**Kick-off: hand-launched camera airplane**

We build radio-controlled aircraft to order, one customer at a time. Our pilots fly by the live picture from the nose, mostly alone and from rough fields. They have asked for a small fixed-wing FPV pusher airplane that one person throws by hand and lands on its belly on short grass. Expect about 60 a year. Customers will break them, so we must be able to make any single airframe piece again on request, without holding stock.

**Targets**
- Span up to 1,250 mm and length up to 900 mm, so that it travels assembled in a car.
- Ready to fly at 1.1 kg or less. At that mass it must stall at no more than 10 m/s.
- At least 20 minutes of cruise on one pack.
- Static thrust of at least three quarters of its weight.
- Sound in a 6 g pull-out, and with full elevator at 30 m/s. No flutter up to that speed.
- Flown dry, at 0 to 35 °C.

**What it must take**
- The packs that our customers own: four-cell lithium polymer, 14.8 V, 2,600 mAh, 35 x 44 x 76 mm, 255 g, XT60 plug. Changing one takes no tools.
- A nano camera 14 mm wide, with an M2 thread in each side.
- A 400 mW video transmitter on a 25 x 25 mm board. It runs hot.
- A flight controller with M3 holes on a 30.5 mm square.

**Safety and service**
- A short circuit in the motor's or the video supply must leave the controls alive.
- One plug, pulled by hand, must cut everything.
- Motor, servos, boards and control surfaces must be replaceable without cutting the airframe.

Materials, processes and suppliers are open.

**Design reasoning**

**What the throw and the dive ask for**

The stall sets the wing. At 1.1 kg the weight is 10.8 N. With a usable lift coefficient of 1.0, 10 m/s needs 2 × 10.8 / (1.225 × 10²) = 0.176 m². I draw 1,100 mm of span with chords from 202 mm at the middle to 147 mm at the tip joints. With the upturned tips that makes 0.179 m².

A flying wing would save the tail, but it tolerates only a few millimetres of balance error, and our heavy pack is moved by hand. With a tail I can allow 25 to 33% of the 169 mm mean chord, a band of 13 mm. The stabiliser has 0.039 m² about 450 mm behind the balance point, so its volume is 0.039 × 450 / (0.179 × 169) = 0.58, enough for calm pitch. Ailerons and elevator steer, and the fin is fixed.

**Where the propeller can go**

A 6-inch propeller has a radius of 76 mm. Centred behind a pod 98 mm high it would reach 27 mm below the belly and strike the grass. Twin booms would not change that. I put the motor on a pylon over the wing's trailing edge, above one slim boom. The lowest blade tip then passes 42 mm above the belly line and about 10 mm above the pod's tail.

The price is a high thrust line, which pushes the nose down when power comes on. Tilting the shaft by 8 degrees lowers that line at the balance point by 112 × tan 8° = 16 mm. It helps but does not cure: the elevator needed against the rest has to be worked out.

The motor is a 2207 outrunner of 1,750 rpm/V. I estimate 11 N at 26 A. It sits on an ASA cup, since PLA would soften under it. Three radial screws release cup and motor.

**Skins one bead thick**

At 60 a year, with single pieces made again on request, moulded foam would need a tool for every shape, and built-up balsa many hours by hand. Filament printing needs neither. PLA softens near 55 °C and would warp in a closed car in summer, so every printed piece is of ASA. The wing has about 0.36 m² of skin. At 0.48 mm, plain ASA would weigh 0.36 × 0.00048 × 1,070 = 0.18 kg; ASA foamed to 750 kg/m³ weighs 0.13 kg. So wing, tail and rear pod are foamed. The nose takes the first knock of each landing and the ailerons must be stiff, so those are plain ASA.

One bead only prints well if it stands upright. I therefore part the wing at 75, 265 and 455 mm from the middle, and each panel stands on its root rib. Crossed ribs 3 mm deep stiffen the skins. They lean 17 degrees from the span and need no support.

The pod's wall is 0.8 mm. Where the hand grips it I thicken the sides to 1.7 mm, which makes them (1.7/0.8)³, or 9.6 times, as stiff against a thumb.

**Carbon where the loads run**

At 6 g and 1.1 kg each half wing lifts 32 N, centred 247 mm out: 8.0 N m at the middle. Carbon with its fibres lengthwise should bear 600 MPa or more. If the skins carry nothing, a 6 x 4 mm tube with its section modulus of 17.0 mm³ would see 470 MPa. That leaves only about a quarter in hand, and aircraft practice asks for half. So the main spar is a solid 6 mm rod: 8,000 / 21.2 = 377 MPa, for 16 g more. A 4 mm rear spar keeps the roots from twisting.

Full elevator at 30 m/s puts 9 N on each stabiliser half, 85 mm from the centre. The 5 x 3 mm tail spar sees 9 × 71.5 / 10.7 = 60 MPa where it leaves the socket. The boom takes both loads: 18 × 369 / 79.7 = 83 MPa at the pod's rear joint. A round tube would do for strength, but the tail would have to be set level by eye. A 10 mm square tube sets it by its flats.

**Hinges and servos**

A printed flexing hinge would crack in time, so each surface turns on a 2 mm carbon rod. Printed bores are too rough for it. The end bearings are printed small and drilled to 2.05 mm, as is each horn's eye. From servo arm to hinge the play adds up to 0.18 mm, which is one degree on a 10.5 mm horn.

At 30 m/s and full throw an aileron asks 551 Pa × 0.0064 m² × 0.0285 m × 0.35 = 0.035 N m, with 0.35 as the hinge-moment coefficient. A 9 g servo stalls at 0.15 N m. The linkage passes on least with the aileron 25 degrees down: about 0.72 of that, or 0.11 N m. That is three times the need.

**Pack, heat and wiring**

The pack lies in the nose on a plywood tray, held by a hook-and-loop pad and a strap. Moving it 10 mm shifts the balance by 255 × 10 / 935 = 2.7 mm, and a pip under each wing root marks the right place. The canopy hooks in at the front and closes with a thumb screw. Its ASA also carries the hot video transmitter.

A power board splits the supply behind three fuses: 30 A for the motor, 3 A for the 5 V converter and 1 A for video. Three stalled servos, flight controller, receiver and satellite module draw 3 × 0.7 + 0.45 = 2.55 A of the converter's 3 A. Power board, flight controller and speed controller share one tray. With two screws out it leaves through the hatch, and the leads have loops for that. Aileron leads run inside the wing, the elevator's through the boom. Five slots in the pylon's front slope let cooling air in.

**Building and opening it again**

Nose, boom and tail are glued to the wing centre first. The elevator servo goes in before the stabiliser halves. Then come spars, inner panels with their leads, outer panels and tips. Ailerons, servos, motor, boards, pack and canopy follow.

Each wing servo comes out from below on its screwed tray. One screw frees a stabiliser half, which slides off its spar; the left one uncovers the servo, and the hinge rod can then be drawn. An aileron's rod is held by one drop of glue in a slot under the wing tip, and is pulled from there.

**Against the brief**

The outside plug asked for below is not in the model yet. It holds up the release, and so do the main spar and the untested motor delay at the throw.

- Span and length: met, 1,100 of 1,250 and 796 of 900 mm.
- Mass: I budgeted 850 g, but my tally comes to about 935 g. Under 1.1 kg, to be confirmed on the scales.
- Stall: 9.9 m/s by calculation at 1.1 kg, 9.1 m/s at 935 g. To be tested; at full mass there is hardly any margin, and a failure means more wing area.
- Cruise: with 0.3 A for video and 0.15 A for the boards, 2.6 Ah × 0.8 / 5.45 A = 23 minutes, less any climb. The motor's 5 A is an estimate, to be tested, also at 0 °C.
- Thrust: 11 N estimated against 8.1 N needed, to be tested.
- Belly landing: the blades stay 42 mm above the belly line; the 0.8 mm skin is to be tested.
- Throw: unsafe with the motor running, because the blades follow the hand. I set the flight controller to keep the motor stopped until half a second after it has felt the throw. It may feel it as soon as the arm swings, and a swing of 1 m up to 8 m/s takes 2 × 1 / 8 = 0.25 s. That leaves 0.5 - 0.25 = 0.25 s of free flight, so the airplane is then only 0.25 × 8 = 2 m from the hand. As 8 m/s is below the stall, it also sinks until the motor pulls. The delay and its trigger need testing.
- 6 g, and full elevator at 30 m/s: the tail's carbon holds by calculation, at 83 of 600 MPa. At 6 g the main spar has 600 / 377 = 1.59 times the need. With half in hand it sees 1.5 × 377 = 566 MPa, close to the 600 I assume, so a sample rod must be bent to that stress. Full elevator is not met: it can pull the wing to its stall at 551 × 0.179 = 99 N, or 9.1 g. The spar then sees 377 × 9.1 / 6 = 572 MPa, with half in hand 858. It must be thicker, or the throw smaller. The glued seams need a static load test.
- Flutter: to be tested, with one degree of play as the risk, and skins of ASA, which is about 40% less stiff than PLA, and softer still when foamed.
- Heat: to be tested, also in a hot car, as I have no figure for the sun. I take 70 °C for a closed car in summer. ASA softens near 100 °C, which leaves 100 - 70 = 30 °C for red pieces in full sun; PLA would be 15 °C short. ASA also shrinks more in the printer, so stiffness and fits have to be checked on the first set. The transmitter cuts back only at 100 °C, where its bed softens, so it needs a heat shield under it, and must not idle long on the ground.
- Pack, transmitter and controller: met, with the 76 mm pack on a 99 mm tray, the 25 mm board in a 26.4 mm recess and M3 holes on 30.5 mm. The pack changes without tools. The camera's 14 mm gap lacks play and must be widened.
- Short circuits: separate fuses are there; to be tested with real shorts. The motor fuse has only 4 A in hand at full throttle, and peaks of 35 A overload it for seconds; its time curve must allow that.
- One plug cuts everything: not met with the canopy on. The XT60 is on top of the pack, and the canopy must come off first, just ahead of a propeller that may be running. The plug must be brought outside; its place, a seat that bears the pull and the leads to it have to be worked out.
- Replaceable equipment and surfaces: met, though an aileron's rod must first be broken out of its drop of glue.
- Single pieces on request: met for making them. A broken wing panel still has to be cut out, because the wing is glued; a joint that parts is still to be worked out.

design.py (build123d, millimetres) builds the pieces and their assembly, and ends with product, the parts list, where each made piece names the folder of its shop programs. Its other words: bodies: what moves as one, the first standing still; joins: how the copies of a body hold; joints: a tree, each at 0 in the pose drawn; loops: pins that close a linkage; cables: drawn only; order: each copy with the way it comes from, and how far; show: about six seconds of the product at work; yearly: how many are made in a year; spec: the ratings, loads, sizes and flows of such a product; drives: what moves each axis; balances: it walks, flies, swims or balances. Part 1 of 3:

FILE: design.py
import math
from bisect import bisect
from functools import cache
from itertools import accumulate
from typing import NamedTuple

from build123d import *

# Airframe pieces share the airplane's datum: x toward the left tip, y aft of the nose, z above the belly.

# Walls and fits
SKIN = 0.48  # one bead, on the flying surfaces
TIP_WALL = 0.6  # one wide bead, where the skin leans
POD_WALL = 0.8  # two beads
RIB, END_RIB = 0.9, 1.7  # the wing centre's end ribs carry the spars
GLUE_PLAY = 0.2  # on the diameter of a rod that is glued or pushed in
RUN_PLAY = 0.3  # on the diameter of a hinge rod, between its bearings
FIT_PLAY, LAND = 0.05, 8  # play and length of a hinge's bearings, which are drilled to size after printing, as is the horn's eye
WIRE_PLAY = 0.03  # of a pushrod in its arm and its stopper
EDGE = 0.8  # thickness of every trailing edge
LEAD_IN = 0.4  # chamfer at the mouth of a bore

# Wing: NACA 2412. A station is x, leading edge y and z, trailing edge y and z, thickness over chord.
CAMBER, CAMBER_AT = 0.02, 0.4
WING_ROOT = (0, 165, 81, 367, 78, 0.12)
WING_END = (455, 260, 86, 407, 86, 0.12)
CENTRE_X, SEAM_X, TIP_X = 75, 265, WING_END[0]
BALANCE_Y, BALANCE_X = 264, 65  # a pip under each wing root marks the balance point, at 27% of the mean chord
LATTICE_Y, LATTICE_PITCH, LATTICE_ANGLE, LATTICE_DEEP = 333, 50, 17, 3  # crossed ribs on the panels' skins: the last row of crossings, and their angle to the span
TIP_ROWS = [WING_END, (475, 268, 86.5, 406, 86.5, 0.118), (495, 281, 88, 404, 88.5, 0.115), (515, 299, 92, 400, 94, 0.11),
            (530, 319, 98, 396, 101, 0.11), (542, 344, 107, 391, 109, 0.115), (550, 369, 116, 386, 117, 0.15)]

# Stabiliser, symmetric in section: x, leading edge y, thickness over chord
STAB_Z, STAB_TE, STAB_ROOT_X, STAB_TIP_X = 23, 796, 13.5, 154
STAB_ROWS = [(0, 677, 0.11), (30, 678, 0.11), (60, 681, 0.107), (95, 688, 0.103), (125, 697, 0.1), (STAB_TIP_X, 710, 0.1)]
STAB_TIP_ROWS = [STAB_ROWS[-1], (165, 718, 0.1), (175, 728, 0.097), (184, 742, 0.095), (190, 756, 0.09), (193, 767, 0.08)]
STAB_WINDOWS = [(716, 724, STAB_Z, 3), (728, 739, STAB_Z, 4), (750, 765, STAB_Z, 3)]  # in the ribs at the tip's joint

# Fin: z, leading edge y, trailing edge y, thickness over chord
FIN_ROWS = [(25, 624, 754, 0.14), (31, 627, 755, 0.115), (40, 631, 757, 0.085), (58, 638, 760, 0.075), (88, 654, 767, 0.075),
            (120, 676, 776, 0.072), (146, 703, 783, 0.068), (160, 728, 786, 0.062), (167, 752, 788, 0.06)]

# Pod and tail socket: y, half width, bottom, height of the widest line, top, fullness above and below (2 is an ellipse)
POD_ROWS = [(0, 1.5, 28.5, 30, 31.5, 2, 2), (5, 6, 21, 30, 38, 2, 2), (14, 12.5, 12, 29, 49, 2, 2.3), (30, 20, 4, 29, 62, 2, 2.5),
            (55, 27, 1, 32, 75, 2.1, 2.7), (90, 32, 0, 37, 89, 2.2, 2.8), (125, 34, 0, 42, 95, 2.4, 2.8), (160, 34, 0, 44, 98, 2.8, 2.8),
            (190, 34, 0, 45, 98, 3.2, 2.8), (225, 33, 0, 44, 95, 3.2, 2.8), (270, 31, 0, 42, 88, 3, 2.8), (320, 25, 3, 37, 81, 2.6, 2.7),
            (350, 20, 6, 31, 68, 2.4, 2.7), (375, 15, 9, 26, 48, 2.4, 2.7), (403, 11.2, 10.6, 22, 31.5, 2.8, 2.9), (425, 9.5, 11.5, 21.5, 31.2, 3.2, 3.2)]
BOOM_Z, BOOM_HALF, BOOM_HIGH, BOOM_FULL = 21.5, 8.5, 19, 3.2
SOCKET_Y = 610
BOOM_ROW = (BOOM_HALF, BOOM_Z - BOOM_HIGH / 2, BOOM_Z, BOOM_Z + BOOM_HIGH / 2, BOOM_FULL, BOOM_FULL)
SOCKET_ROWS = [(SOCKET_Y, *BOOM_ROW), (640, 9, 12, 22, 32, 2.8, 3.2), (675, 11.5, 12, 25, 40, 1.6, 3.6), (702, 13, 12, 28, 44, 1.35, 4.4),
               (734, 13, 12, 28, 42, 1.35, 4.4), (750, 8, 15, 25, 33, 1.6, 3), (763, 3, 21.5, 23, 24.5, 2, 2)]

# Pylon: y, half width of the back, of the neck and of the foot, top
PYLON_ROWS = [(204, 6, 7, 10, 94.5), (214, 8, 10, 16, 98), (235, 11, 13.5, 24, 106), (255, 13, 15.5, 30, 113.5), (280, 15, 16.5, 34, 121.5),
              (315, 16.5, 16.5, 36, 128.5), (350, 17.5, 15.5, 34, 132), (382, 17.5, 14.5, 31, 133.5)]
MOTOR_Y, MOTOR_Z, THRUST_TILT = 376, 114, 8
MOTOR_PLANE = Plane((0, MOTOR_Y, MOTOR_Z), x_dir=(1, 0, 0), z_dir=(0, math.cos(math.radians(THRUST_TILT)), math.sin(math.radians(THRUST_TILT))))

# Canopy: its edge seen from the side, as y and z
SOLID_NOSE, NOSE_JOINT, POD_JOINT = 10, 160, 375
CANOPY_SILL = [(6, 48), (45, 49), (85, 53), (125, 60), (NOSE_JOINT, 69)]
CANOPY_RISE = [(NOSE_JOINT, 80), (195, 96), (200, 101)]  # its sides rise to a straight rear edge
LEDGE_WIDE, LEDGE_THICK = 3.8, 1.6  # rim of the hatch and flange of the nose joint
TONGUE_HALF, POST_HALF, TONGUE_Y, TONGUE_Z = 3.5, 5, (14, 21, 25), (44, 45.8)  # the tongue's post centres the canopy in the hatch
KNOB_Y, KNOB_D, KNOB_HIGH, KNOB_Z, LATCH_Z = 186, 10, 7, 97, 91
KNOB_SCREW_Z, KNOB_RING = 5, (2.8, 1)  # an O-ring, squeezed by a fifth, locks the thumb screw
CAMERA_Y, CAMERA_Z, CAMERA_SIZE, CHEEK_THICK = 24, 79, 14, 2.5  # nano camera standard: 14 wide, M2 at each side
CHEEK_ROWS = [(17.5, 8.6, 77, 79, 81, 5, 5), (20, 9.6, 74, 79, 84, 5, 5), (25, 9.9, 71, 78, 85.5, 5, 5), (32, 10.5, 61, 73, 85, 5, 4),
              (42, 12.5, 54, 67, 83, 4.2, 3), (54, 16, 54, 62, 80, 2.7, 3), (68, 19, 55, 61, 76, 2.2, 3)]  # as the pod's rows
VIDEO_PLANE = Plane((0, 74, 74), x_dir=(1, 0, 0), z_dir=(0, -math.sin(math.radians(24)), math.cos(math.radians(24))))
VIDEO_SIZE, VIDEO_AT, TAPE = 25, -2, 1
RECESS, RECESS_LEAN = [(13.2, -16), (13.2, 12), (14.5, 15), (14.5, 25)], 1  # half of the video board's recess; its sides lean outward
ANTENNA_Y, ANTENNA_Z, ANTENNA_D, ANTENNA_LONG = 116, 88, 3, 26
ANTENNA_FOOT, ANTENNA_FOOT_D, ANTENNA_FOOT_HIGH = 93.5, 4.5, 8  # the whip's thicker foot stands on a spot face
GPS_Y, GPS_Z, GPS_SIZE = 146, 93, 18
VENTS, VENT_PITCH, VENT_Y, VENT_WIDE = 5, 3, (215, 250), 1.5  # the outer slots keep off the pylon's steep flank, where they would leave a feather edge

# Carbon spars and pins, and the frames and ribs that carry them
SPAR_Y, SPAR_Z, SPAR_D, SPAR_LONG = 270, 85, 6, 800
REAR_SPAR_Y, REAR_SPAR_Z, REAR_SPAR_D, REAR_SPAR_BORE, REAR_SPAR_LONG = 322, 82.5, 4, 2.5, 340
BOOM_SIDE, BOOM_BORE, BOOM_PLAY, BOOM_Y = 10, 8.5, 0.1, (305, 680)  # a square tube: its flats set the tail level with the wing
FRAME_Y = (BOOM_Y[0] - 9, BOOM_Y[0] + 3)
PIN_D, PIN_LONG = 2, 20
POD_PINS = [(-30.8, 44), (30.8, 44), (0, 3.2)]
REAR_WEB_Y, TIP_PIN_Y, CHANNEL_Y = 345, 305, 297
ROD_D, ROD_SEAT, AILERON_ROD_LONG, TAIL_ROD_LONG = 2, 12, 275, 330
ROD_SLOT_AT, ROD_SLOT_HALF = 28, 2.5  # under each wing tip the aileron's hinge rod ends in a slot, where pliers can draw it
TAIL_SPAR_Y, TAIL_SPAR_D, TAIL_SPAR_BORE = 744, 5, 3  # as long as the elevator's hinge rod
NECK = [(20, 280), (22, 302), (18, 321), (13, 333), (0, 350)]  # fills the cleft where the pod's back leaves the wing's underside
CENTRE_RIBS, FLOOR_Y = (37, 56), 318  # behind FLOOR_Y the wing's lower skin runs right across the pod
GRIP_WALL, GRIP_Y, GRIP_Z, GRIP_HALF = 1.7, (195, FRAME_Y[0] + 2), 45, 25  # the pod's sides have four beads where the throwing hand grips them

# Control surfaces. In a hinge's frame x runs outboard from the pushrod, y aft along the chord and z up.
AILERON_X, AILERON_LINK_X, KNUCKLE_X, AILERON_CHORD, AILERON_NOSE = 230, 271, 342, 28.5, 3.5
ELEVATOR_LINK_X, ELEVATOR_CHORD, ELEVATOR_NOSE = 16.5, 25, 2.4
COVE_GAP, LIP, END_GAP, CORNER = 0.5, 2, 0.6, (13, 7)
KNUCKLE_HALF, KNUCKLE_FLARE = 3, 1.1
AILERON_UP, AILERON_DOWN, ELEVATOR_THROW = 40, 25, 30  # 18 mm up and 12 mm down; 12 mm each way
LEFT_AILERON_SET = 10
HORN_EYE, HORN_FOOT, HORN_NOTCH, HORN_THICK, HORN_X = (0.5, 10.5), (3, 21), (10.5, 13.5), 2, 3.2
WIRE_D, WIRE_BEND, WIRE_LEG, WIRE_TAIL = 1, 1.5, 5.5, 5
STUD_D = 2  # of the stopper
KEEPER_D, KEEPER_BORE, KEEPER_THICK = 3, 1.1, 1.5  # the keeper on the pushrod's leg, which a drop of glue holds
JOINER_Y = 6  # the pin between the elevator's halves

# 9 g micro servo: z is its output's axis, from the underside of its ears
SERVO_LONG, SERVO_WIDE, SERVO_UP, SERVO_DOWN, SERVO_AXIS = 22.8, 12.2, 6.8, 15.9, 6.1
SERVO_EARS, SERVO_EAR_THICK, SERVO_HOLES = 32.3, 2.5, (-19.2, 8.6)
SERVO_COLLAR_D, SERVO_COLLAR_TOP, SERVO_SPLINE_D, SERVO_SPLINE_TOP, SERVO_LEAD_Z = 11.6, 10.8, 4.8, 13.8, -11.9
ARM_RADIUS, ARM_THICK, ARM_TOP = 13.5, 1.5, 15
LINK_Z = ARM_TOP - ARM_THICK - WIRE_BEND - 0.25  # where the pushrod passes the servo: its bend stays clear of the arm's hole
WING_SERVO_Y, TAIL_SERVO_Y = 318, 714
BAY_X, BAY_Y, TRAY_THICK = (-18, 24), (-27, 19.5), 1  # in the servo's frame
TRAY_SCREWS = [(-9, 16), (19, -23.5)]
SLOT_X, SLOT_Y, SLOT_CORNER = (10.5, 23.4), (-17, 18.6), 1.5
TAIL_SLOT_X, TAIL_SLOT_Y = 28, (699, 729)
TAIL_SERVO_PLAY, LEAD_NOTCH = 0.7, 2  # at each end of the elevator servo's case, and under the fin's sole: room for its lead as it slides in
STAB_SCREW_X, STAB_SCREW_Y, STAB_SCREW_Z, STAB_RECESS = 21, 686.5, STAB_Z + 2.8, (8, 5)
STAB_TONGUE = (26, 683, 690.5, STAB_Z - 2.7, STAB_Z + 1.5)  # outer end, y from and to, z from and to
FIN_JOINT, FIN_KEYS, KEY_HIGH = 29.7, ((677, 681.5), (738, 742.5)), 2.4
PILOT_D = 1.6  # for the 2 mm tapping screws
EXTENSION_SIZE, EXTENSION_DEEP = (4, 10.5, 18), 10  # JR servo standard: an extension lead's socket, and how far the servo's plug enters it
BAY_MOUTH = (-8, BAY_Y[0] + RIB + EXTENSION_SIZE[0] / 2, 0)  # that socket's mouth on the bay's front wall, in the servo's frame
TAIL_MOUTH = (STAB_ROOT_X, 696.3, STAB_Z)  # and under the left stabiliser's root

# Drive: 2207 outrunner, four M3 on a 16 mm circle, M5 shaft
MOTOR_D, MOTOR_BASE_D, MOTOR_BASE_THICK, MOTOR_SEAT, MOTOR_STUD, MOTOR_HOLES, STATOR_D, STATOR_STACK = 27.9, 24, 3.5, 19.2, 13, 16, 22, 7
CUP_D, CUP_LONG, CUP_FACE, CUP_WALL, CUP_SCREW_Z = 30, 30, 4.4, 1.2, -25
WASHER_THICK = 0.5
CUP_SCREWS = [((math.sin(math.radians(angle)), -math.cos(math.radians(angle)), 0), radius)
              for angle, radius in ((80, 16.6), (-80, 16.6), (0, 18.6))]  # angle from the top, and radius of the head's seat
PROP_HUB_D, PROP_HUB_THICK, PROP_SET = 13, 6.5, -32
PROP_ROWS = [(4.5, 8, 30), (14, 15, 33), (26, 17, 30), (42, 15.5, 23), (58, 12, 17), (70, 8, 14), (76, 5.5, 13)]  # radius, chord, blade angle

# Equipment
KEEL_X, KEEL_THICK, KEEL_TOP, PLY, TAB_LONG = 9, 1.2, 10, 2, 10
FLOOR_Z = KEEL_TOP + PLY
BATTERY_TRAY_Y, BATTERY_TABS, BOARD_TRAY_Y, BOARD_TABS = (44, 143), (58, 132), (149, 307), (178, 238)
BOARD_TRAY_SLIDE, BOARD_TRAY_SCREW_Y = 5, 154.5  # the board tray slides under the boom's bulkhead, and is screwed down under the hatch
BOARD_TRAY_SCREWS = [(x, BOARD_TRAY_SCREW_Y) for x in (-KEEL_X, KEEL_X)]
BATTERY_SIZE, BATTERY_Y, STRAP_WIDE, STRAP_THICK, PAD_SIZE = (35, 76, 44), 88, 16, 1, (30, 70, 1.5)
BATTERY_Z = FLOOR_Z + PAD_SIZE[2]
BATTERY_TOP = BATTERY_Z + BATTERY_SIZE[2]
PLUG_PAD = (14, 14, 1.5)
XT60_AT, XT60_SIZE, XT60_DEEP, XT60_PITCH = (-8.5, 115, BATTERY_TOP + PLUG_PAD[2]), (15.5, 16, 8.3), 8, 7.2  # XT60 standard; the socket's mouth lies on top of the pack
STACK_Y, STACK_PITCH, LOW_SPACER, HIGH_SPACER, PCB = 210, 30.5, 5, 15, 1.6  # flight controller standard: M3 on a 30.5 mm square
STACK_HOLES = [(i * STACK_PITCH / 2, j * STACK_PITCH / 2) for i in (-1, 1) for j in (-1, 1)]
BOARD_Z = FLOOR_Z + LOW_SPACER
BOARD_TOP = BOARD_Z + PCB
CONTROLLER_Z, CONTROLLER_SIZE = BOARD_TOP + HIGH_SPACER, 37
BOARD_HALF, BOARD_Y, BOARD_CORNER = 20, (-42, 36), 2
INLET_PADS = [(5.4, -27), (12.6, -27)]  # plus and minus
FUSE_AT, FUSE_PITCH = (-3, -30.6), 9.3  # ATO standard: two blades 9.3 apart
ESC_PADS = [(FUSE_AT[0], -17.3), (8.5, -21)]  # plus and minus
BULK_AT, BULK_PITCH = (-12.5, -27), 5
HEADER_X, HEADER_Y, PIN_PITCH = (4, 8, 12, 16), 28, 2.54  # speed controller, right aileron, elevator, left aileron
HARNESS_AT = (-14, 27.4)
HEADER_HIGH, PLUG_HIGH = 2.5, 14
ESC_AT, ESC_SIZE = (-9, 273), (17, 34, 7)
MR60_SIZE, MR60_PITCH = (21, 8, 24), 6.5
PHASE_LOOP = 53  # how far the phase leads run forward from their plug; with this slack it comes under the open hatch
MR60_AT = (ESC_AT[0], ESC_AT[1] + (ESC_SIZE[1] + MR60_SIZE[1]) / 2)
RECEIVER_AT, RECEIVER_SIZE = (-31, 130, 44), (11, 18, 3)  # on the pod's right wall, under the hatch
DIPOLE_AT, DIPOLE_D, DIPOLE_LONG = (-16, 195.5, 83), 3, 58  # its aerial lies in the right wing root, above the pack and 75 ahead of the spar
CLIP_AT = (4.5, 7, -RIB)  # under the video board's bed

UP = (Align.CENTER, Align.CENTER, Align.MIN)
DOWN = (Align.CENTER, Align.CENTER, Align.MAX)


def smooth(rows, count):
    """Rows at even steps, on curves that pass through the given ones and never overshoot them."""
    steps = [math.hypot(b[0] - a[0], max(abs(v - u) for u, v in zip(a[1:], b[1:]))) for a, b in zip(rows, rows[1:])]
    rates = [[(v - u) / h for u, v in zip(a, b)] for a, b, h in zip(rows, rows[1:], steps)]
    slopes = [rates[0], *([2 * p * q / (p + q) if p * q > 0 else 0 for p, q in zip(a, b)] for a, b in zip(rates, rates[1:])), rates[-1]]
    out = []
    for i in range(count):
        s, k = i * sum(steps) / (count - 1), 0
        while k < len(steps) - 1 and s > steps[k]:
            s, k = s - steps[k], k + 1
        t, h = s / steps[k], steps[k]
        out.append(tuple((1 + 2 * t) * (1 - t) ** 2 * a + t * (1 - t) ** 2 * h * p + t * t * (3 - 2 * t) * b + t * t * (t - 1) * h * q
                         for a, b, p, q in zip(rows[k], rows[k + 1], slopes[k], slopes[k + 1])))
    return out


def between(rows, at):
    """The row at a place between the given ones."""
    k = min(max(bisect([r[0] for r in rows], at), 1), len(rows) - 1)
    t = (at - rows[k - 1][0]) / (rows[k][0] - rows[k - 1][0])
    return tuple(a + (b - a) * t for a, b in zip(rows[k - 1], rows[k]))


def root_of(f, low, high):
    """Where f changes its sign between low and high."""
    for _ in range(50):
        mid = (low + high) / 2
        low, high = (mid, high) if (f(mid) > 0) == (f(low) > 0) else (low, mid)
    return low


def half_thick(u, chord, ratio):
    """Half the thickness of a NACA four-digit section at the fraction u of its chord."""
    return 5 * ratio * chord * (0.2969 * math.sqrt(u) - 0.126 * u - 0.3516 * u ** 2 + 0.2843 * u ** 3 - 0.1036 * u ** 4) + EDGE / 2 * u


def mean_line(u, camber):
    return camber * (1 - ((u - CAMBER_AT) / (CAMBER_AT if u < CAMBER_AT else 1 - CAMBER_AT)) ** 2)


def foil(lead, trail, up, ratio, camber=0.0, wall=0.0, nose=0.0):
    """An airfoil from its leading to its trailing edge; with wall, the room inside it, which begins nose behind the leading edge."""
    lead, trail, up = Vector(lead), Vector(trail), Vector(up)
    chord = (trail - lead).length

    def square(u):
        h = half_thick(u, chord, ratio)
        slope = (half_thick(u + 1e-5, chord, ratio) - h) / (1e-5 * chord)
        return h * h - 2 * h * wall * math.hypot(1, slope) + wall * wall

    first = max(nose, 1.3 * wall) / chord
    last = root_of(lambda u: half_thick(u, chord, ratio) - wall - 0.5, 0.3, 1) if wall else 1
    spots = [first + (last - first) * (k / 12) ** 2 for k in range(13)]
    highs = [0] + [math.sqrt(max(square(u), 0.01)) * (min(1, math.sqrt((u - first) * chord / nose)) if nose else 1) for u in spots[1:]]
    upper, lower = ([lead + (trail - lead) * u + up * (mean_line(u, camber) * chord + way * h) for u, h in zip(spots, highs)] for way in (1, -1))
    points = upper[::-1] + lower[1:]
    return Wire([Edge.make_spline(points, parameters=list(range(25))), Edge.make_line(points[-1], points[0])])


def wing_foil(station, wall=0.0, nose=0.0):
    x, lead_y, lead_z, trail_y, trail_z, ratio = station
    return foil((x, lead_y, lead_z), (x, trail_y, trail_z), (0, 0, 1), ratio, CAMBER, wall, nose)


def wing_station(x):
    return (x, *between([WING_ROOT, WING_END], abs(x))[1:])


def wing_z(x, y, way=0):
    """Height of the wing's mean line (way 0), upper skin (1) or lower skin (-1)."""
    _, lead_y, lead_z, trail_y, trail_z, ratio = wing_station(x)
    chord = trail_y - lead_y
    u = min((y - lead_y) / chord, 1)
    return lead_z + (trail_z - lead_z) * u + mean_line(u, CAMBER) * chord + way * half_thick(u, chord, ratio)


def wing_body(x0, x1, wall=0.0):
    return Solid.make_loft([wing_foil(wing_station(x), wall) for x in (x0, x1)], ruled=True)


def stab_foil(row, wall=0.0, nose=0.0):
    x, lead_y, ratio = row
    return foil((x, lead_y, STAB_Z), (x, STAB_TE, STAB_Z), (0, 0, 1), ratio, 0, wall, nose)


def fin_foil(row, wall=0.0, nose=0.0):
    z, lead_y, trail_y, ratio = row
    return foil((0, lead_y, z), (0, trail_y, z), (1, 0, 0), ratio, 0, wall, nose)


def hoop(y, half, bottom, mid, top, above, below):
    """The egg-shaped outline of the pod across y."""
    fine = []
    for k in range(201):
        s, c = math.sin(math.pi * k / 200), -math.cos(math.pi * k / 200)
        high, power = (top - mid, above) if c > 0 else (bottom - mid, below)
        fine.append(Vector(half * abs(s) ** (2 / power), y, mid + high * abs(c) ** (2 / power)))
    run = [0, *accumulate((b - a).length for a, b in zip(fine, fine[1:]))]
    spots = [(bisect(run, s := run[-1] * k / 12) - 1, s) for k in range(1, 12)]
    side = [fine[i] + (fine[i + 1] - fine[i]) * ((s - run[i]) / (run[i + 1] - run[i])) for i, s in spots]
    points = [Vector(0, y, bottom), *side, Vector(0, y, top), *(Vector(-p.X, y, p.Z) for p in side[::-1])]
    return Wire([Edge.make_spline([*points, points[0]], [Vector(run[-1] / 12, 0, 0)] * 2, parameters=list(range(25)), scale=False)])


def half_width(rows, y, z):
    """Half the width of a body of hoops, above its widest line; 0 over its top."""
    _, half, _, mid, top, above, _ = between(rows, y)
    return half * max(1 - ((z - mid) / (top - mid)) ** above, 0) ** (1 / above)


def inset(rows, wall):
    """Rows of the room that leaves a wall inside a body."""
    out = []
    for k, (y, half, bottom, mid, top, *full) in enumerate(rows):
        a, b = rows[max(k - 1, 0)], rows[min(k + 1, len(rows) - 1)]
        step = [wall * math.hypot(1, (b[i] - a[i]) / (b[0] - a[0])) for i in (1, 2, 4)]
        out.append((y, half - step[0], bottom + step[1], mid, top - step[2], *full))
    return [r for r in out if r[1] > 1.2 and r[3] - r[2] > 1.2 and r[4] - r[3] > 1.2]


@cache
def pod_rows(wall=0.0):
    rows = [row for k, row in enumerate(smooth(POD_ROWS, 87)) if k % 2 == 0 or row[0] > POD_JOINT]  # closer where the back sweeps down to the boom
    return inset(rows, wall) if wall else rows


@cache
def pod_body(wall=0.0):
    return Solid.make_loft([hoop(*r) for r in pod_rows(wall)])


@cache
def pylon_body(wall=0.0):
    """The pylon's back, neck and flared foot, sunk a little into the wing."""
    wires = []
    for y, back, neck, foot, top in smooth(PYLON_ROWS, 14):
        base = max(wing_z(0, y, 1) - 2 - wall, wing_z(0, y) + 0.2 - wall / 4)
        crown = min(back, 0.5 * (top - base))
        rise, a, b = top - crown - base, back - wall, crown - wall * 1.1
        side = [(foot - 2.5 * wall, base), (neck + 0.35 * (foot - neck) - 1.3 * wall, base + 0.22 * rise), (neck - wall, base + 0.58 * rise),
                *((a * math.cos(t), top - crown + b * math.sin(t)) for t in (0, math.pi / 6, math.pi / 3))]
        points = [*((x, y, z) for x, z in side), (0, y, top - crown + b), *((-x, y, z) for x, z in side[::-1])]
        wires.append(Wire([Edge.make_spline(points, parameters=list(range(13))), Edge.make_line(points[-1], points[0])]))
    return Solid.make_loft(wires)


def block(x0, x1, y0, y1, z0, z1, plane=Plane.XY):
    return Solid.make_box(x1 - x0, y1 - y0, z1 - z0, Plane(plane.from_local_coords((x0, y0, z0)), plane.x_dir, plane.z_dir))


def across(*runs, x0=-60, x1=60):
    """A side outline (y, z) extruded along x; each run of three or more points is a curve, and straight lines join the runs."""
    runs = [[Vector(x0, y, z) for y, z in run] for run in runs]
    edges = []
    for run, after in zip(runs, runs[1:] + runs[:1]):
        if len(run) > 1:
            edges.append(Edge.make_spline(run) if len(run) > 2 else Edge.make_line(*run))
        edges.append(Edge.make_line(run[-1], after[0]))
    return Solid.extrude(Face(Wire(edges)), (x1 - x0, 0, 0))


def over_canopy_edge(down=0.0, back=0.0):
    """All that lies above the canopy's edge, with that edge moved down and back."""
    sill, rise = ([(y + back, z - down) for y, z in run] for run in (CANOPY_SILL, CANOPY_RISE))
    return across(sill, rise[:2], [rise[2]], [(rise[2][0], 130), (sill[0][0], 130)])


def behind_pylon(ahead=0.0):
    """All that lies behind the pylon's rear face."""
    top, chin = (MOTOR_PLANE.from_local_coords((0, v, 0)) for v in (-30, 17))
    face = [(p.Y - ahead, p.Z) for p in (top, chin)]
    return across([face[0]], [face[1], (372 - ahead, 92), (367 - ahead, 85), (365 - ahead, 76)], [(400, 76), (400, top.Z)])


def rod(start, way, d, length):
    return Solid.make_cylinder(d / 2, length, Plane(start, z_dir=way))


def mouth(start, way, d):
    """The lead-in of a bore that begins at start and runs along way."""
    way = Vector(way).normalized()
    return Solid.make_cone(d / 2 + LEAD_IN + 0.3, d / 2 - 0.1, LEAD_IN + 0.4, Plane(Vector(start) - way * 0.3, z_dir=way))


def ridge(y, z, d, x0, x1):
    """The pointed roof of a bore along x that is printed lying."""
    r = d / 2
    return prism(Plane.YZ, [(y - 2 / 3 * r, z + 2 / 3 * r), (y, z), (y + 2 / 3 * r, z + 2 / 3 * r), (y, z + 4 / 3 * r)], x0, x1)


def prism(plane, points, z0, z1):
    return Solid.extrude(Face(Wire.make_polygon([plane.from_local_coords((x, y, z0)) for x, y in points])), plane.z_dir * (z1 - z0))


def web(start, end, bead=SKIN):
    """An upright wall of one bead between two points of the plan."""
    (x0, y0), (x1, y1) = start, end
    return prism(Plane.XY, [(x0, y0 - bead / 2), (x1, y1 - bead / 2), (x1, y1 + bead / 2), (x0, y0 + bead / 2)], 0, 140)


def lattice(x0, x1):
    """Crossed diagonal ribs on the inside of a panel's skins, ahead of its rear web and clear of the servo's bay"""
    def core(x):
        nose = wing_station(x)[1] + 12  # the ribs run out toward the leading edge, which its curve keeps stiff
        spots = [(nose - 9, -1), *((nose + (REAR_WEB_Y + 1 - nose) * (k / 4) ** 1.4, LATTICE_DEEP) for k in range(5))]
        ribbed = [(x, y, wing_z(x, y, way) - way * deep) for way in (1, -1) for y, deep in spots[::way]]
        return Wire.make_polygon([(x, 0, 150), *ribbed, (x, 0, -10)])

    slope, start, run = math.tan(math.radians(LATTICE_ANGLE)), x0 - 12, x1 - x0 + 14
    starts = [(LATTICE_Y - LATTICE_PITCH * k, way) for way, first in ((1, 0), (-1, -1)) for k in range(first, first + 5)]
    bars = [web((start, y), (start + run, y + way * slope * run)) for y, way in starts]
    bay = prism(Plane.XZ, [(SEAM_X - 45, 70), (SEAM_X + 20, 70), (SEAM_X + 50, SPAR_Z + 1.5), (SEAM_X + 20, 103), (SEAM_X - 45, 103)], -400, -SPAR_Y)
    room = Solid.make_loft([core(x) for x in (start - 1, start + run + 1)], ruled=True)
    return bars[0].fuse(*bars[1:]).cut(room).cut(block(0, 500, REAR_WEB_Y, 700, -5, 145), bay).solids()


def rib(x0, x1, windows):
    """A rib across the span with round-ended windows (y from, y to, z, height)."""
    plane = Plane.YZ.offset(x0)
    with BuildPart() as plate:
        with BuildSketch(plane):
            with Locations((500, 70)):
                Rectangle(700, 140)
            for y0, y1, z, high in windows:
                with Locations(((y0 + y1) / 2, z)):
                    SlotOverall(y1 - y0, high, mode=Mode.SUBTRACT)
        extrude(amount=x1 - x0)
    return plate.part.solid()


def wing_rib(x0, x1, windows):
    return rib(x0, x1, [(y0, y1, wing_z(x1, (y0 + y1) / 2), high) for y0, y1, high in windows])


def turned(y, z, angle):
    c, s = math.cos(math.radians(angle)), math.sin(math.radians(angle))
    return Vector(0, y * c - z * s, y * s + z * c)


def sided(v, side):
    """A point or direction of the left side (1), or its image on the right (-1)."""
    v = Vector(v)
    return Vector(side * v.X, v.Y, v.Z)


def way_of(plane, v):
    return plane.from_local_coords(v) - plane.origin


def seat(origin, x_dir, z_dir, side=1):
    return Plane(sided(origin, side), sided(x_dir, side), sided(z_dir, side)).location


class Control(NamedTuple):
    """A control surface's hinge, the servo that works it, and the four-bar linkage between them."""
    hinge: Plane
    servo: Plane
    nose: float
    chord: float

    def eye(self, angle):
        return self.hinge.from_local_coords(turned(*HORN_EYE, angle))

    def arm_eye(self, swing):
        return self.servo.from_local_coords(Vector(LINK_Z, 0, 0) + turned(0, ARM_RADIUS, swing))

    def link(self):
        return (self.eye(0) - self.arm_eye(0)).length

    def swing(self, angle):
        """The servo's angle for a deflection of the surface."""
        return root_of(lambda swing: (self.eye(angle) - self.arm_eye(swing)).length - self.link(), -70, 70)

    def station(self, x):
        """How far along the hinge it passes x."""
        return (x - self.hinge.origin.X) / self.hinge.x_dir.X

    def on_hinge(self, along):
        return self.hinge.from_local_coords((along, 0, 0))


def aileron_control():
    def hinge_at(x):
        y = wing_station(x)[3] - AILERON_CHORD
        return Vector(x, y, wing_z(x, y))

    along = (hinge_at(TIP_X) - hinge_at(AILERON_X)).normalized()
    origin = hinge_at(AILERON_X) + along * ((AILERON_LINK_X - AILERON_X) / along.X)
    aft = Vector(KNUCKLE_X, *wing_station(KNUCKLE_X)[3:5]) - hinge_at(KNUCKLE_X)
    level = Vector(0, 0, 1).cross(along).normalized()
    spot = origin - along * LINK_Z
    spot += level * ((WING_SERVO_Y - spot.Y) / level.Y)
    front, back = (Vector(p.X, p.Y, wing_z(p.X, p.Y, -1)) for p in (spot + level * y for y in BAY_Y))
    up = along.cross(back - front).normalized()
    under = front + (back - front) * (BAY_Y[0] / (BAY_Y[0] - BAY_Y[1])) + up * (TRAY_THICK + SERVO_WIDE / 2)
    under += along * (spot - under).dot(along)
    return Control(Plane(origin, along, along.cross(aft)), Plane(under, along, up), AILERON_NOSE, AILERON_CHORD)


AILERON = aileron_control()
ELEVATOR = Control(Plane((ELEVATOR_LINK_X, STAB_TE - ELEVATOR_CHORD, STAB_Z)), Plane((ELEVATOR_LINK_X - LINK_Z, TAIL_SERVO_Y, STAB_Z)), ELEVATOR_NOSE, ELEVATOR_CHORD)
AILERON_ROD_FROM = AILERON.station(AILERON_X) - ROD_SEAT
TIP_PIN = Vector(TIP_X, TIP_PIN_Y, wing_z(TIP_X, TIP_PIN_Y))
SEAM_PIN = Vector(SEAM_X, REAR_WEB_Y, wing_z(SEAM_X, REAR_WEB_Y))
AILERON_ENDS = (AILERON.station(AILERON_X) + END_GAP, AILERON.station(TIP_X - 2 * END_GAP))
ELEVATOR_ENDS, ELEVATOR_MIDDLE = (ELEVATOR.station(END_GAP - STAB_TIP_X), ELEVATOR.station(STAB_TIP_X - END_GAP)), ELEVATOR.station(0)

# The hinges' drilled bearings, each as the place where the drill enters and the way that it goes
# From servo arm to hinge the plays add up to 0.18 mm, one degree of a surface.
X, Y, Z = Vector(1, 0, 0), Vector(0, 1, 0), Vector(0, 0, 1)
WING_TIP_BEARING = (AILERON.on_hinge(AILERON.station(TIP_X)), AILERON.hinge.x_dir)
KNUCKLE_BEARING = (ELEVATOR.on_hinge(ELEVATOR_MIDDLE + LAND / 2), -X)
STAB_TIP_BEARING = (ELEVATOR.on_hinge(ELEVATOR.station(STAB_TIP_X)), X)
AILERON_BEARINGS = [(X * (AILERON_ENDS[0] + CORNER[0]), X), (X * (AILERON_ENDS[1] - CORNER[0]), -X)]
LEFT_ELEVATOR_BEARINGS = [(X * (ELEVATOR_MIDDLE + PIN_LONG / 2), X), (X * (ELEVATOR_ENDS[1] - CORNER[0]), -X)]
RIGHT_ELEVATOR_BEARINGS = [(X * (ELEVATOR_MIDDLE - PIN_LONG / 2), -X), (X * (ELEVATOR_ENDS[0] + CORNER[0]), X)]


def cove(control, start, end):
    """What the fixed surface leaves free for the moving one."""
    way = control.hinge.x_dir
    upright = Plane(control.hinge.origin, way, way.cross(Z.cross(way)))
    return [rod(control.on_hinge(start), way, 2 * (control.nose + COVE_GAP), end - start), block(start, end, -LIP, 60, -15, 15, upright)]


def cove_wall(control, start, end):
    """The false spar that the cove is cut in."""
    return block(start, end, -control.nose - COVE_GAP - 1, 60, -15, 15, control.hinge)


def knuckle_plan(control, at, grow=0.0):
    front, back = -control.nose - 0.8, control.nose + 0.6
    half = [KNUCKLE_HALF + KNUCKLE_FLARE * (control.nose - y) + grow for y in (front, back)]
    return [(at - half[0], front), (at + half[0], front), (at + half[1], back), (at - half[1], back)]


def knuckle(control, at):
    """The middle bearing of a hinge rod."""
    with BuildPart() as lug:
        with BuildSketch(Plane(control.on_hinge(at), control.hinge.y_dir, control.hinge.x_dir)):
            with Locations((-5, 0)):
                SlotCenterToCenter(10, 2 * control.nose)
        extrude(amount=15, both=True)
        add(prism(control.hinge, knuckle_plan(control, at), -10, 10), mode=Mode.INTERSECT)
    return lug.part


def tube_keep(start, way, d, length):
    """The printed tube round a spar or rod."""
    return rod(start, way, d + GLUE_PLAY + 2 * SKIN, length)


def spar_bores(x):
    return [rod((-SPAR_LONG / 2 - 0.5, SPAR_Y, SPAR_Z), (1, 0, 0), SPAR_D + GLUE_PLAY, SPAR_LONG + 1), mouth((x, SPAR_Y, SPAR_Z), (1, 0, 0), SPAR_D + GLUE_PLAY)]


def rear_spar_bores(x):
    return [rod((-REAR_SPAR_LONG / 2 - 0.5, REAR_SPAR_Y, REAR_SPAR_Z), (1, 0, 0), REAR_SPAR_D + GLUE_PLAY, REAR_SPAR_LONG + 1),
            mouth((x, REAR_SPAR_Y, REAR_SPAR_Z), (1, 0, 0), REAR_SPAR_D + GLUE_PLAY)]


def pin_keep(middle, way):
    """The boss round a pin, pointed at both ends so that it prints without support."""
    d, end = PIN_D + 2.4, PIN_LONG / 2 + 0.6
    outline = [(0, -end - d / 2), (0.1, -end - d / 2), (d / 2, -end), (d / 2, end), (0.1, end + d / 2), (0, end + d / 2)]
    return Plane(middle, z_dir=way).location * Solid.revolve(Face(Wire.make_polygon([(r, 0, z) for r, z in outline])), 360, Axis.Z)


def pin_bores(middle, way):
    """The socket of a pin that lies across a joint, in the piece that way points into."""
    return [rod(Vector(middle) - Vector(way), way, PIN_D + GLUE_PLAY, PIN_LONG / 2 + 1.2), mouth(middle, way, PIN_D + GLUE_PLAY)]


def hinge_bore(start, way, length, *bearings):
    """The bore of a hinge rod: wide as printed, and close in its bearings."""
    lands = [rod(at, into, ROD_D + 1, LAND).cut(rod(at, into, ROD_D + FIT_PLAY, LAND)) for at, into in bearings]
    bore = rod(start, way, ROD_D + RUN_PLAY, length)
    return bore.cut(*lands) if lands else bore


def bay_inside():
    return block(BAY_X[0] - 4, SLOT_X[1], BAY_Y[0] + 0.9, SLOT_Y[1], -20, 20, AILERON.servo)


def bay_keeps():
    """Side walls and screw posts of the servo bay, which lies across the seam of the two panels"""
    servo, (start, end) = AILERON.servo, BAY_X
    arch = prism(Plane(servo.origin, servo.x_dir, -servo.y_dir), [(start - 1, 1.5), (start - 17, 17.5), (start - 17, -14.5)], -40, 40)  # they grow out of both skins
    walls = [block(start - 16, end + 0.9, y0, y1, -15, 15, servo).cut(arch) for y0, y1 in ((BAY_Y[0] - 0.9, BAY_Y[0] + 0.9), (SLOT_Y[1], BAY_Y[1] + 0.9))]
    posts = [prism(servo, [(x - 9, wall), (x - 2.5, y + (y - wall) * 0.85), (x + 3, y + (y - wall) * 0.85), (x + 3, wall)], -15, 15)
             for (x, y), wall in zip(TRAY_SCREWS, BAY_Y[::-1])]
    return [*(s for wall in walls for s in wall.solids()), *posts]


def bay_cuts():
    servo, floor = AILERON.servo, -SERVO_WIDE / 2
    return [block(BAY_X[0] - 0.2, BAY_X[1] + 0.2, BAY_Y[0] - 0.2, BAY_Y[1] + 0.2, -15, floor, servo),
            *(rod(servo.from_local_coords((x, y, floor - 1)), servo.z_dir, PILOT_D, 8) for x, y in TRAY_SCREWS)]


def aileron_wall():
    return cove_wall(AILERON, AILERON.station(AILERON_X) - RIB, 200)


def hinge_rod_boss():
    """Holds the hinge rod's inner end; it grows out of a web of its own."""
    start, r, way = AILERON.on_hinge(AILERON_ROD_FROM - 1.5), AILERON_NOSE + 2.5, AILERON.hinge.x_dir
    return [web((CENTRE_X - 2, REAR_WEB_Y + 9), (start.X, start.Y)), Solid.make_cone(0.1, r, r, Plane(start - way * r, z_dir=way)), rod(start, way, 2 * r, 13)]


def hinge_rod_socket():
    """A taper, into which the rod's inner end is pushed until it has no play. It needs no glue"""
    way, wide, past = AILERON.hinge.x_dir, ROD_D + RUN_PLAY, 1
    narrow = ROD_D - RUN_PLAY * past / ROD_SEAT
    return [Solid.make_cone(narrow / 2, wide / 2, ROD_SEAT + past, Plane(AILERON.on_hinge(AILERON_ROD_FROM - past), z_dir=way)),
            mouth(AILERON.on_hinge(AILERON_ROD_FROM + ROD_SEAT), -way, wide)]


@cache
def make_left_inner_panel():
    x0, x1, span = CENTRE_X, SEAM_X, (1, 0, 0)
    keeps = [wing_rib(x0 - 2, x0 + RIB, [(192, 216, 9), (228, 262, 13), (279, 315, 11), (328, 341, 5), (356, 364, 1.6)]),
             web((x0 - 2, 222), (x1 + 2, 245)), web((x0 - 2, SPAR_Y), (x1 + 2, SPAR_Y)), web((x0 - 2, REAR_WEB_Y), (x1 + 2, REAR_WEB_Y)),
             web((x0 - 2, REAR_SPAR_Y), (REAR_SPAR_LONG / 2, REAR_SPAR_Y)),
             tube_keep((0, SPAR_Y, SPAR_Z), span, SPAR_D, x1 + 2), tube_keep((0, REAR_SPAR_Y, REAR_SPAR_Z), span, REAR_SPAR_D, REAR_SPAR_LONG / 2),
             pin_keep(SEAM_PIN, span), *bay_keeps(), aileron_wall(), *hinge_rod_boss(), *lattice(x0, x1)]
    with BuildPart() as panel:
        add(wing_body(x0, x1))
        add(wing_body(x0 - 1, x1 + 1, SKIN).cut(*keeps), mode=Mode.SUBTRACT)
        add(cove(AILERON, AILERON.station(AILERON_X), 200), mode=Mode.SUBTRACT)
        add([*spar_bores(x0), *rear_spar_bores(x0), *pin_bores(SEAM_PIN, (-1, 0, 0)), *bay_cuts(), *hinge_rod_socket()], mode=Mode.SUBTRACT)
    return panel.part


@cache
def make_left_outer_panel():
    x0, x1, span, along = SEAM_X, TIP_X, (1, 0, 0), AILERON.hinge.x_dir
    bay_end = AILERON.servo.from_local_coords((BAY_X[1], BAY_Y[0], 0))
    keeps = [*wing_rib(x0 - 2, x0 + RIB, [(230, 262, 10), (277, 288, 9)]).cut(bay_inside()).solids(),
             web((x0 - 2, SPAR_Y), (SPAR_LONG / 2, SPAR_Y)), web((x0 - 2, REAR_WEB_Y), (x1 + 2, REAR_WEB_Y)), web((bay_end.X, bay_end.Y), (x1 + 2, TIP_PIN_Y)),
             tube_keep((0, SPAR_Y, SPAR_Z), span, SPAR_D, SPAR_LONG / 2), pin_keep(SEAM_PIN, span), pin_keep(TIP_PIN, along),
             *bay_keeps(), aileron_wall(), *lattice(x0, x1)]
    with BuildPart() as panel:
        add(wing_body(x0, x1))
        add(wing_body(x0 - 1, x1 + 1, SKIN).cut(*keeps), mode=Mode.SUBTRACT)
        add(cove(AILERON, AILERON.station(AILERON_X), 200), mode=Mode.SUBTRACT)
        add(knuckle(AILERON, AILERON.station(KNUCKLE_X)))
        add([*spar_bores(x0), *pin_bores(SEAM_PIN, span), *pin_bores(TIP_PIN, -along), *bay_cuts(), hinge_bore(AILERON.hinge.origin, along, 150)], mode=Mode.SUBTRACT)
        with BuildSketch(AILERON.servo):
            with Locations((sum(SLOT_X) / 2, sum(SLOT_Y) / 2)):
                RectangleRounded(SLOT_X[1] - SLOT_X[0], SLOT_Y[1] - SLOT_Y[0], SLOT_CORNER)
        extrude(amount=20, mode=Mode.SUBTRACT)
    return panel.part


@cache
def make_left_wing_tip():
    rows, along = smooth(TIP_ROWS, 12), AILERON.hinge.x_dir
    root = AILERON.station(TIP_X)
    slot, half = root + ROD_SLOT_AT, ROD_SLOT_HALF
    keeps = [wing_rib(TIP_X - 2, TIP_X + RIB, [(272, 298, 8), (312, 366, 7)]), web((TIP_X - 2, TIP_PIN_Y), (TIP_X + 14, TIP_PIN_Y + 1)),
             pin_keep(TIP_PIN, along), block(root - 2, slot + 28, -half - RIB, half + RIB, -9, 20, AILERON.hinge)]
    room = Solid.make_loft([wing_foil(r, TIP_WALL, 3) for r in [(TIP_X - 0.5, *rows[0][1:]), *rows[1:9]]])
    x, lead_y, lead_z, trail_y, trail_z, _ = rows[8]
    roof = Solid.make_loft([wing_foil(rows[8], TIP_WALL, 3), wing_foil((x + 3.5, lead_y + 10, lead_z + 1.3, trail_y - 10, trail_z + 1.6, 0.015))], ruled=True)
    with BuildPart() as tip:
        add(Solid.make_loft([wing_foil(r) for r in rows]))
        add([room.cut(*keeps), roof], mode=Mode.SUBTRACT)
        add([*pin_bores(TIP_PIN, along), hinge_bore(AILERON.on_hinge(root + 0.2), along, ROD_SLOT_AT + 1, WING_TIP_BEARING), mouth(*WING_TIP_BEARING, ROD_D + FIT_PLAY),
             block(slot, slot + 40, -half, half, -9, ROD_D / 2 + LEAD_IN + 0.3, AILERON.hinge), mouth(AILERON.on_hinge(slot), -along, ROD_D + RUN_PLAY)], mode=Mode.SUBTRACT)
    return tip.part


def surface_section(control, wall=0.0):
    """A round nose and straight flanks to the trailing edge."""
    r, slope = control.nose - wall, (control.nose - EDGE / 2) / control.chord
    end = control.chord if not wall else (r - 0.4) / slope
    y, z, thin = r * slope, r * math.sqrt(1 - slope ** 2), 0.4 if wall else EDGE / 2
    with BuildSketch(Plane.YZ) as section:
        with BuildLine():
            ThreePointArc((y, z), (-r, 0), (y, -z))
            Polyline((y, -z), (end, -thin), (end, thin), (y, z))
        make_face()
    return section.sketch


def control_surface(control, start, end, middle, bearings, skew=0.0, keeps=()):
    """A hollow surface in its hinge's frame, with a notch for the knuckle at middle and mortises for the horn; skew slants its outer end, and keeps stay solid."""
    def plan(inside):
        a, b, (long, deep), grow = start + inside, end - inside, CORNER, 1.5 * inside
        front = -control.nose - 1
        run = long * (deep - LIP - front) / deep
        return [(a + run + grow, front), (b - run - grow, front), (b + skew * (deep - LIP), deep - LIP + grow / 2), (b + skew * 40, 40), (a, 40), (a, deep - LIP + grow / 2)]

    shift = 2 * control.nose * math.sin(math.radians(AILERON_UP / 2)) * KNUCKLE_FLARE + 0.3
    slot = (HORN_X - HORN_THICK / 2 - 0.1, HORN_X + HORN_THICK / 2 + 0.1)
    mortises = [block(*slot, y0 - 0.1, y1 + 0.1, 0, 9) for y0, y1 in ((HORN_FOOT[0], HORN_NOTCH[0]), (HORN_NOTCH[1], HORN_FOOT[1]))]
    shoulders = [block(x - CORNER[0], x + CORNER[0], -9, -0.4, -9, 9) for x in (start, end)]  # no knife edge where the bore comes out
    tube = [rod((-400, 0, 0), (1, 0, 0), ROD_D + RUN_PLAY + 1.8, 800), prism(Plane.YZ, [(0, 0), (-9, 3), (-9, -3)], -400, 400)]
    nose = tube if control.nose > 3 else [block(-400, 400, -9, control.nose + 0.4, -9, 9)]  # a slim nose is solid round its rod
    with BuildPart() as room:
        extrude(surface_section(control, SKIN), amount=400, both=True)
        add(prism(Plane.XY, plan(0.6), -9, 9), mode=Mode.INTERSECT)
        add([*nose, *keeps, *(block(x - CORNER[0] - 1, x + CORNER[0] + 1, -9, 0.2, -9, 9) for x in (start, end)), block(slot[0] - 1, slot[1] + 1, -9, 40, -9, 9),
             prism(Plane.XY.shift_origin((0, 0.6, 0)), knuckle_plan(control, middle, shift + 0.4), -9, 9)], mode=Mode.SUBTRACT)
    with BuildPart() as surface:
        extrude(surface_section(control), amount=400, both=True)
        add(prism(Plane.XY, plan(0), -9, 9), mode=Mode.INTERSECT)
        add(room.part, mode=Mode.SUBTRACT)
        add([hinge_bore((-400, 0, 0), X, 800, *bearings), prism(Plane.XY, knuckle_plan(control, middle, shift), -9, 9), *mortises, *shoulders,
             rod((start - 1, 8, 0), (1, 0, 0), 1.5, 3), rod((end - 2, 8, 0), (1, 0, 0), 1.5, 5)], mode=Mode.SUBTRACT)  # the last two let the cells breathe
    return surface.part


@cache
def make_left_aileron():
    along = AILERON.hinge.x_dir
    return control_surface(AILERON, *AILERON_ENDS, AILERON.station(KNUCKLE_X), AILERON_BEARINGS, along.Y / along.X)


def elevator_half(side):
    """The elevator is too slender to print whole. It is parted behind the fin, and glued there on a pin"""
    middle, boss = ELEVATOR_MIDDLE, PIN_LONG / 2 + 1.2
    keeps = [block(middle - RIB, middle + RIB, -9, 40, -9, 9), block(middle - boss, middle + boss, -9, JOINER_Y + 2, -9, 9)]
    with BuildPart() as half:
        add(control_surface(ELEVATOR, *ELEVATOR_ENDS, middle, LEFT_ELEVATOR_BEARINGS + RIGHT_ELEVATOR_BEARINGS, keeps=keeps))
        split(bisect_by=Plane.YZ.offset(middle), keep=Keep.TOP if side > 0 else Keep.BOTTOM)
        add([*pin_bores((middle, JOINER_Y, 0), X * side), rod((middle - 2, JOINER_Y + 5, 0), X, 1.5, 4)], mode=Mode.SUBTRACT)  # the small hole lets the cell breathe
    return half.part


def make_left_elevator():
    return elevator_half(1)


def make_right_elevator():
    return elevator_half(-1)

def make_horn():
    with BuildPart() as horn:
        with BuildSketch():
            Polygon((HORN_FOOT[0], 0), (HORN_FOOT[1], 0), (HORN_FOOT[1], 1.6), (HORN_EYE[0] + 1.3, HORN_EYE[1] + 2.25), (HORN_EYE[0] - 2.1, HORN_EYE[1] - 1.5),
                    (HORN_FOOT[0], 3.6), align=None)
            with Locations((sum(HORN_NOTCH) / 2, 0)):
                Rectangle(HORN_NOTCH[1] - HORN_NOTCH[0], 5, mode=Mode.SUBTRACT)
            with Locations(HORN_EYE):
                Circle(2.6)
                Circle((STUD_D + FIT_PLAY) / 2, mode=Mode.SUBTRACT)
        extrude(amount=HORN_THICK / 2, both=True)
    return horn.part


def pushrod(control):
    """Wire with one square bend, whose leg goes straight into the servo's arm: x runs from the arm to the stopper, z along the hinge."""
    with BuildPart() as wire:
        with BuildLine(Plane.XZ) as path:
            FilletPolyline((pushrod_length(control), 0), (0, 0), (0, WIRE_LEG), radius=WIRE_BEND)
        with BuildSketch(Plane.YZ.offset(pushrod_length(control))):
            Circle(WIRE_D / 2)
        sweep(path=path.line)
    return wire.part


def pushrod_length(control):
    return round(control.link()) + WIRE_TAIL


def make_aileron_pushrod():
    return pushrod(AILERON)


def make_elevator_pushrod():
    return pushrod(ELEVATOR)


@cache
def make_left_servo_tray():
    """In the servo's frame: it closes the bay flush with the lower skin"""
    floor = -SERVO_WIDE / 2
    ends = ((-SERVO_EARS / 2 + SERVO_AXIS - SERVO_LONG / 2 - 0.3, SERVO_AXIS - SERVO_LONG - 0.2), (SERVO_AXIS + 0.2, SERVO_EARS / 2 + SERVO_AXIS - SERVO_LONG / 2 + 0.3))
    with BuildPart() as tray:
        add(block(*BAY_X, *BAY_Y, floor - TRAY_THICK, floor))
        add([block(-6, 0, y0, y1, floor, 3.5) for y0, y1 in ends])
        add([rod((0.5, y, 0), (-1, 0, 0), PILOT_D, 7) for y in SERVO_HOLES], mode=Mode.SUBTRACT)
        with Locations(*[(x, y, floor) for x, y in TRAY_SCREWS]):
            Hole(1.15)
    return tray.part


def keels(y0, y1, tabs, notch=None):
    """Two walls on the belly that carry a tray, with tabs that locate it"""
    top = [(y + along, KEEL_TOP + up) for y in tabs for along, up in ((-TAB_LONG / 2, 0), (PLY - TAB_LONG / 2, PLY - 0.2), (TAB_LONG / 2 - PLY, PLY - 0.2), (TAB_LONG / 2, 0))]
    if notch:
        top += [(notch + along, KEEL_TOP + up) for along, up in ((-STRAP_WIDE / 2 - 3, 0), (-STRAP_WIDE / 2 - 1, -2), (STRAP_WIDE / 2 + 1, -2), (STRAP_WIDE / 2 + 3, 0))]
    outline = [(y0, -5), (y0, KEEL_TOP), *sorted(top), (y1, KEEL_TOP), (y1, -5)]
    return [prism(Plane.YZ, outline, x - KEEL_THICK / 2, x + KEEL_THICK / 2) for x in (-KEEL_X, KEEL_X)]


def end_of_hatch(edge, start, beyond, wall, under):
    """An upright prism round one end of the hatch: its outline is that of the pod, less a wall, so far under the canopy's edge."""
    def half(y):
        return half_width(pod_rows(wall), y, between(edge, y)[1] - under)

    end = root_of(half, start, beyond)
    side = [(half(y), y) for y in (end - (end - start) * (k / 8) ** 2.5 for k in range(8, 0, -1))]
    points = [Vector(x, y, edge[0][1] - 5) for x, y in (*side, (0, end), *((-x, y) for x, y in side[::-1]))]
    return Solid.extrude(Face(Wire([Edge.make_spline(points), Edge.make_line(points[-1], points[0])])), (0, 0, 40))


@cache
def pod_room():
    """The pod's inside, less the hatch's rim and the flanges of the nose joint"""
    rim = over_canopy_edge(LEDGE_THICK, 0.8).cut(end_of_hatch(CANOPY_RISE, NOSE_JOINT - 1, 220, LEDGE_WIDE, 1)).fuse(block(-50, 50, NOSE_JOINT - LEDGE_THICK, NOSE_JOINT + LEDGE_THICK, -5, 110))
    return pod_body(POD_WALL).cut(rim.cut(pod_body(LEDGE_WIDE)))


@cache
def open_pod():
    return pod_body().cut(over_canopy_edge())


def pod_pin_keeps():
    """Square bosses on the skin"""
    return [block(x - 3, x + 3, NOSE_JOINT - PIN_LONG / 2 - 1.2, NOSE_JOINT + PIN_LONG / 2 + 1.2, z - 3, z + 3) for x, z in POD_PINS]


def make_pod_nose():
    wall, middle, high = RECEIVER_AT
    ends = (middle - RECEIVER_SIZE[1] / 2 - 1, middle + RECEIVER_SIZE[1] / 2 + 1)
    pad = prism(Plane.XY, [(wall, ends[0]), (wall, ends[1]), (wall - 5, ends[1] + 5), (wall - 5, ends[0])], high - 6.5, high + 6.5)  # for the receiver
    tip = prism(Plane.XY, [(-30, -5), (30, -5), (30, SOLID_NOSE + 30), (0, SOLID_NOSE), (-30, SOLID_NOSE + 30)], 0, 60)
    bosses = [block(x - 3.7, x + 3.7, y - 5, NOSE_JOINT + 2, -5, KEEL_TOP) for x, y in BOARD_TRAY_SCREWS]  # for the inserts of the board tray's screws
    with BuildPart() as nose:
        add(open_pod())
        add(block(-50, 50, NOSE_JOINT, 500, -5, 110), mode=Mode.SUBTRACT)
        add(pod_room().cut(tip, pad, *bosses, *pod_pin_keeps(), *keels(BATTERY_TRAY_Y[0] - 20, NOSE_JOINT + 2, BATTERY_TABS, BATTERY_Y)), mode=Mode.SUBTRACT)
        add([s for x, z in POD_PINS for s in pin_bores((x, NOSE_JOINT, z), (0, -1, 0))], mode=Mode.SUBTRACT)
        with Locations(*[(x, y, KEEL_TOP) for x, y in BOARD_TRAY_SCREWS]):
            Cylinder(1.75, 5.5, align=DOWN, mode=Mode.SUBTRACT)
    return nose.part


def boom_bore(y0, y1, side=BOOM_SIDE + BOOM_PLAY):
    return block(-side / 2, side / 2, y0, y1, BOOM_Z - side / 2, BOOM_Z + side / 2)


def boom_mouth(y, way):
    """The lead-in of the boom's square bore, which begins at y and runs aft (1) or forward (-1)."""
    half = (BOOM_SIDE + BOOM_PLAY) / 2
    squares = [Wire.make_polygon([(i * h, y + way * deep, BOOM_Z + j * h) for i, j in ((-1, -1), (1, -1), (1, 1), (-1, 1))])
               for deep, h in ((-0.3, half + LEAD_IN + 0.3), (LEAD_IN + 0.1, half - 0.1))]
    return Solid.make_loft(squares, ruled=True)


def funnel(y, long):
    """A wall round the boom at y that grows out of the skin ahead of it at 45 degrees."""
    return block(-50, 50, y - long, y + 5, -5, 110).cut(Solid.make_cone(BOOM_SIDE / 2 + long + 1, BOOM_SIDE / 2, long + 1, Plane((0, y - long - 0.01, BOOM_Z), z_dir=(0, 1, 0))))


def frame_room(play=0.0):
    """The opening in the frame that carries the boom's bulkhead up to the wing"""
    y0, y1 = FRAME_Y
    rows = [between(pod_rows(wall), y) for y, wall in ((y0 - 0.1, POD_WALL / 2), (y0 + 3, END_RIB + play), (y1 + 0.1, END_RIB + play))]
    return Solid.make_loft([hoop(*r) for r in rows], ruled=True)


def grip_pads():
    """They thicken the pod's sides inward, and are pointed in front so that they print without support"""
    (y0, y1), low, high = GRIP_Y, GRIP_Z - GRIP_HALF, GRIP_Z + GRIP_HALF
    outline = [(y0, GRIP_Z), (y0 + GRIP_HALF, low), (y1, low), (y1, high), (y0 + GRIP_HALF, high)]
    return prism(Plane.YZ, outline, -50, 50).cut(pod_body(GRIP_WALL)).solids()


def centre_wing(wall=0.0):
    end = CENTRE_X - RIB / 2 if wall else CENTRE_X
    return Solid.make_loft([wing_foil(wing_station(x), wall) for x in (-end, 0, end)], ruled=True)
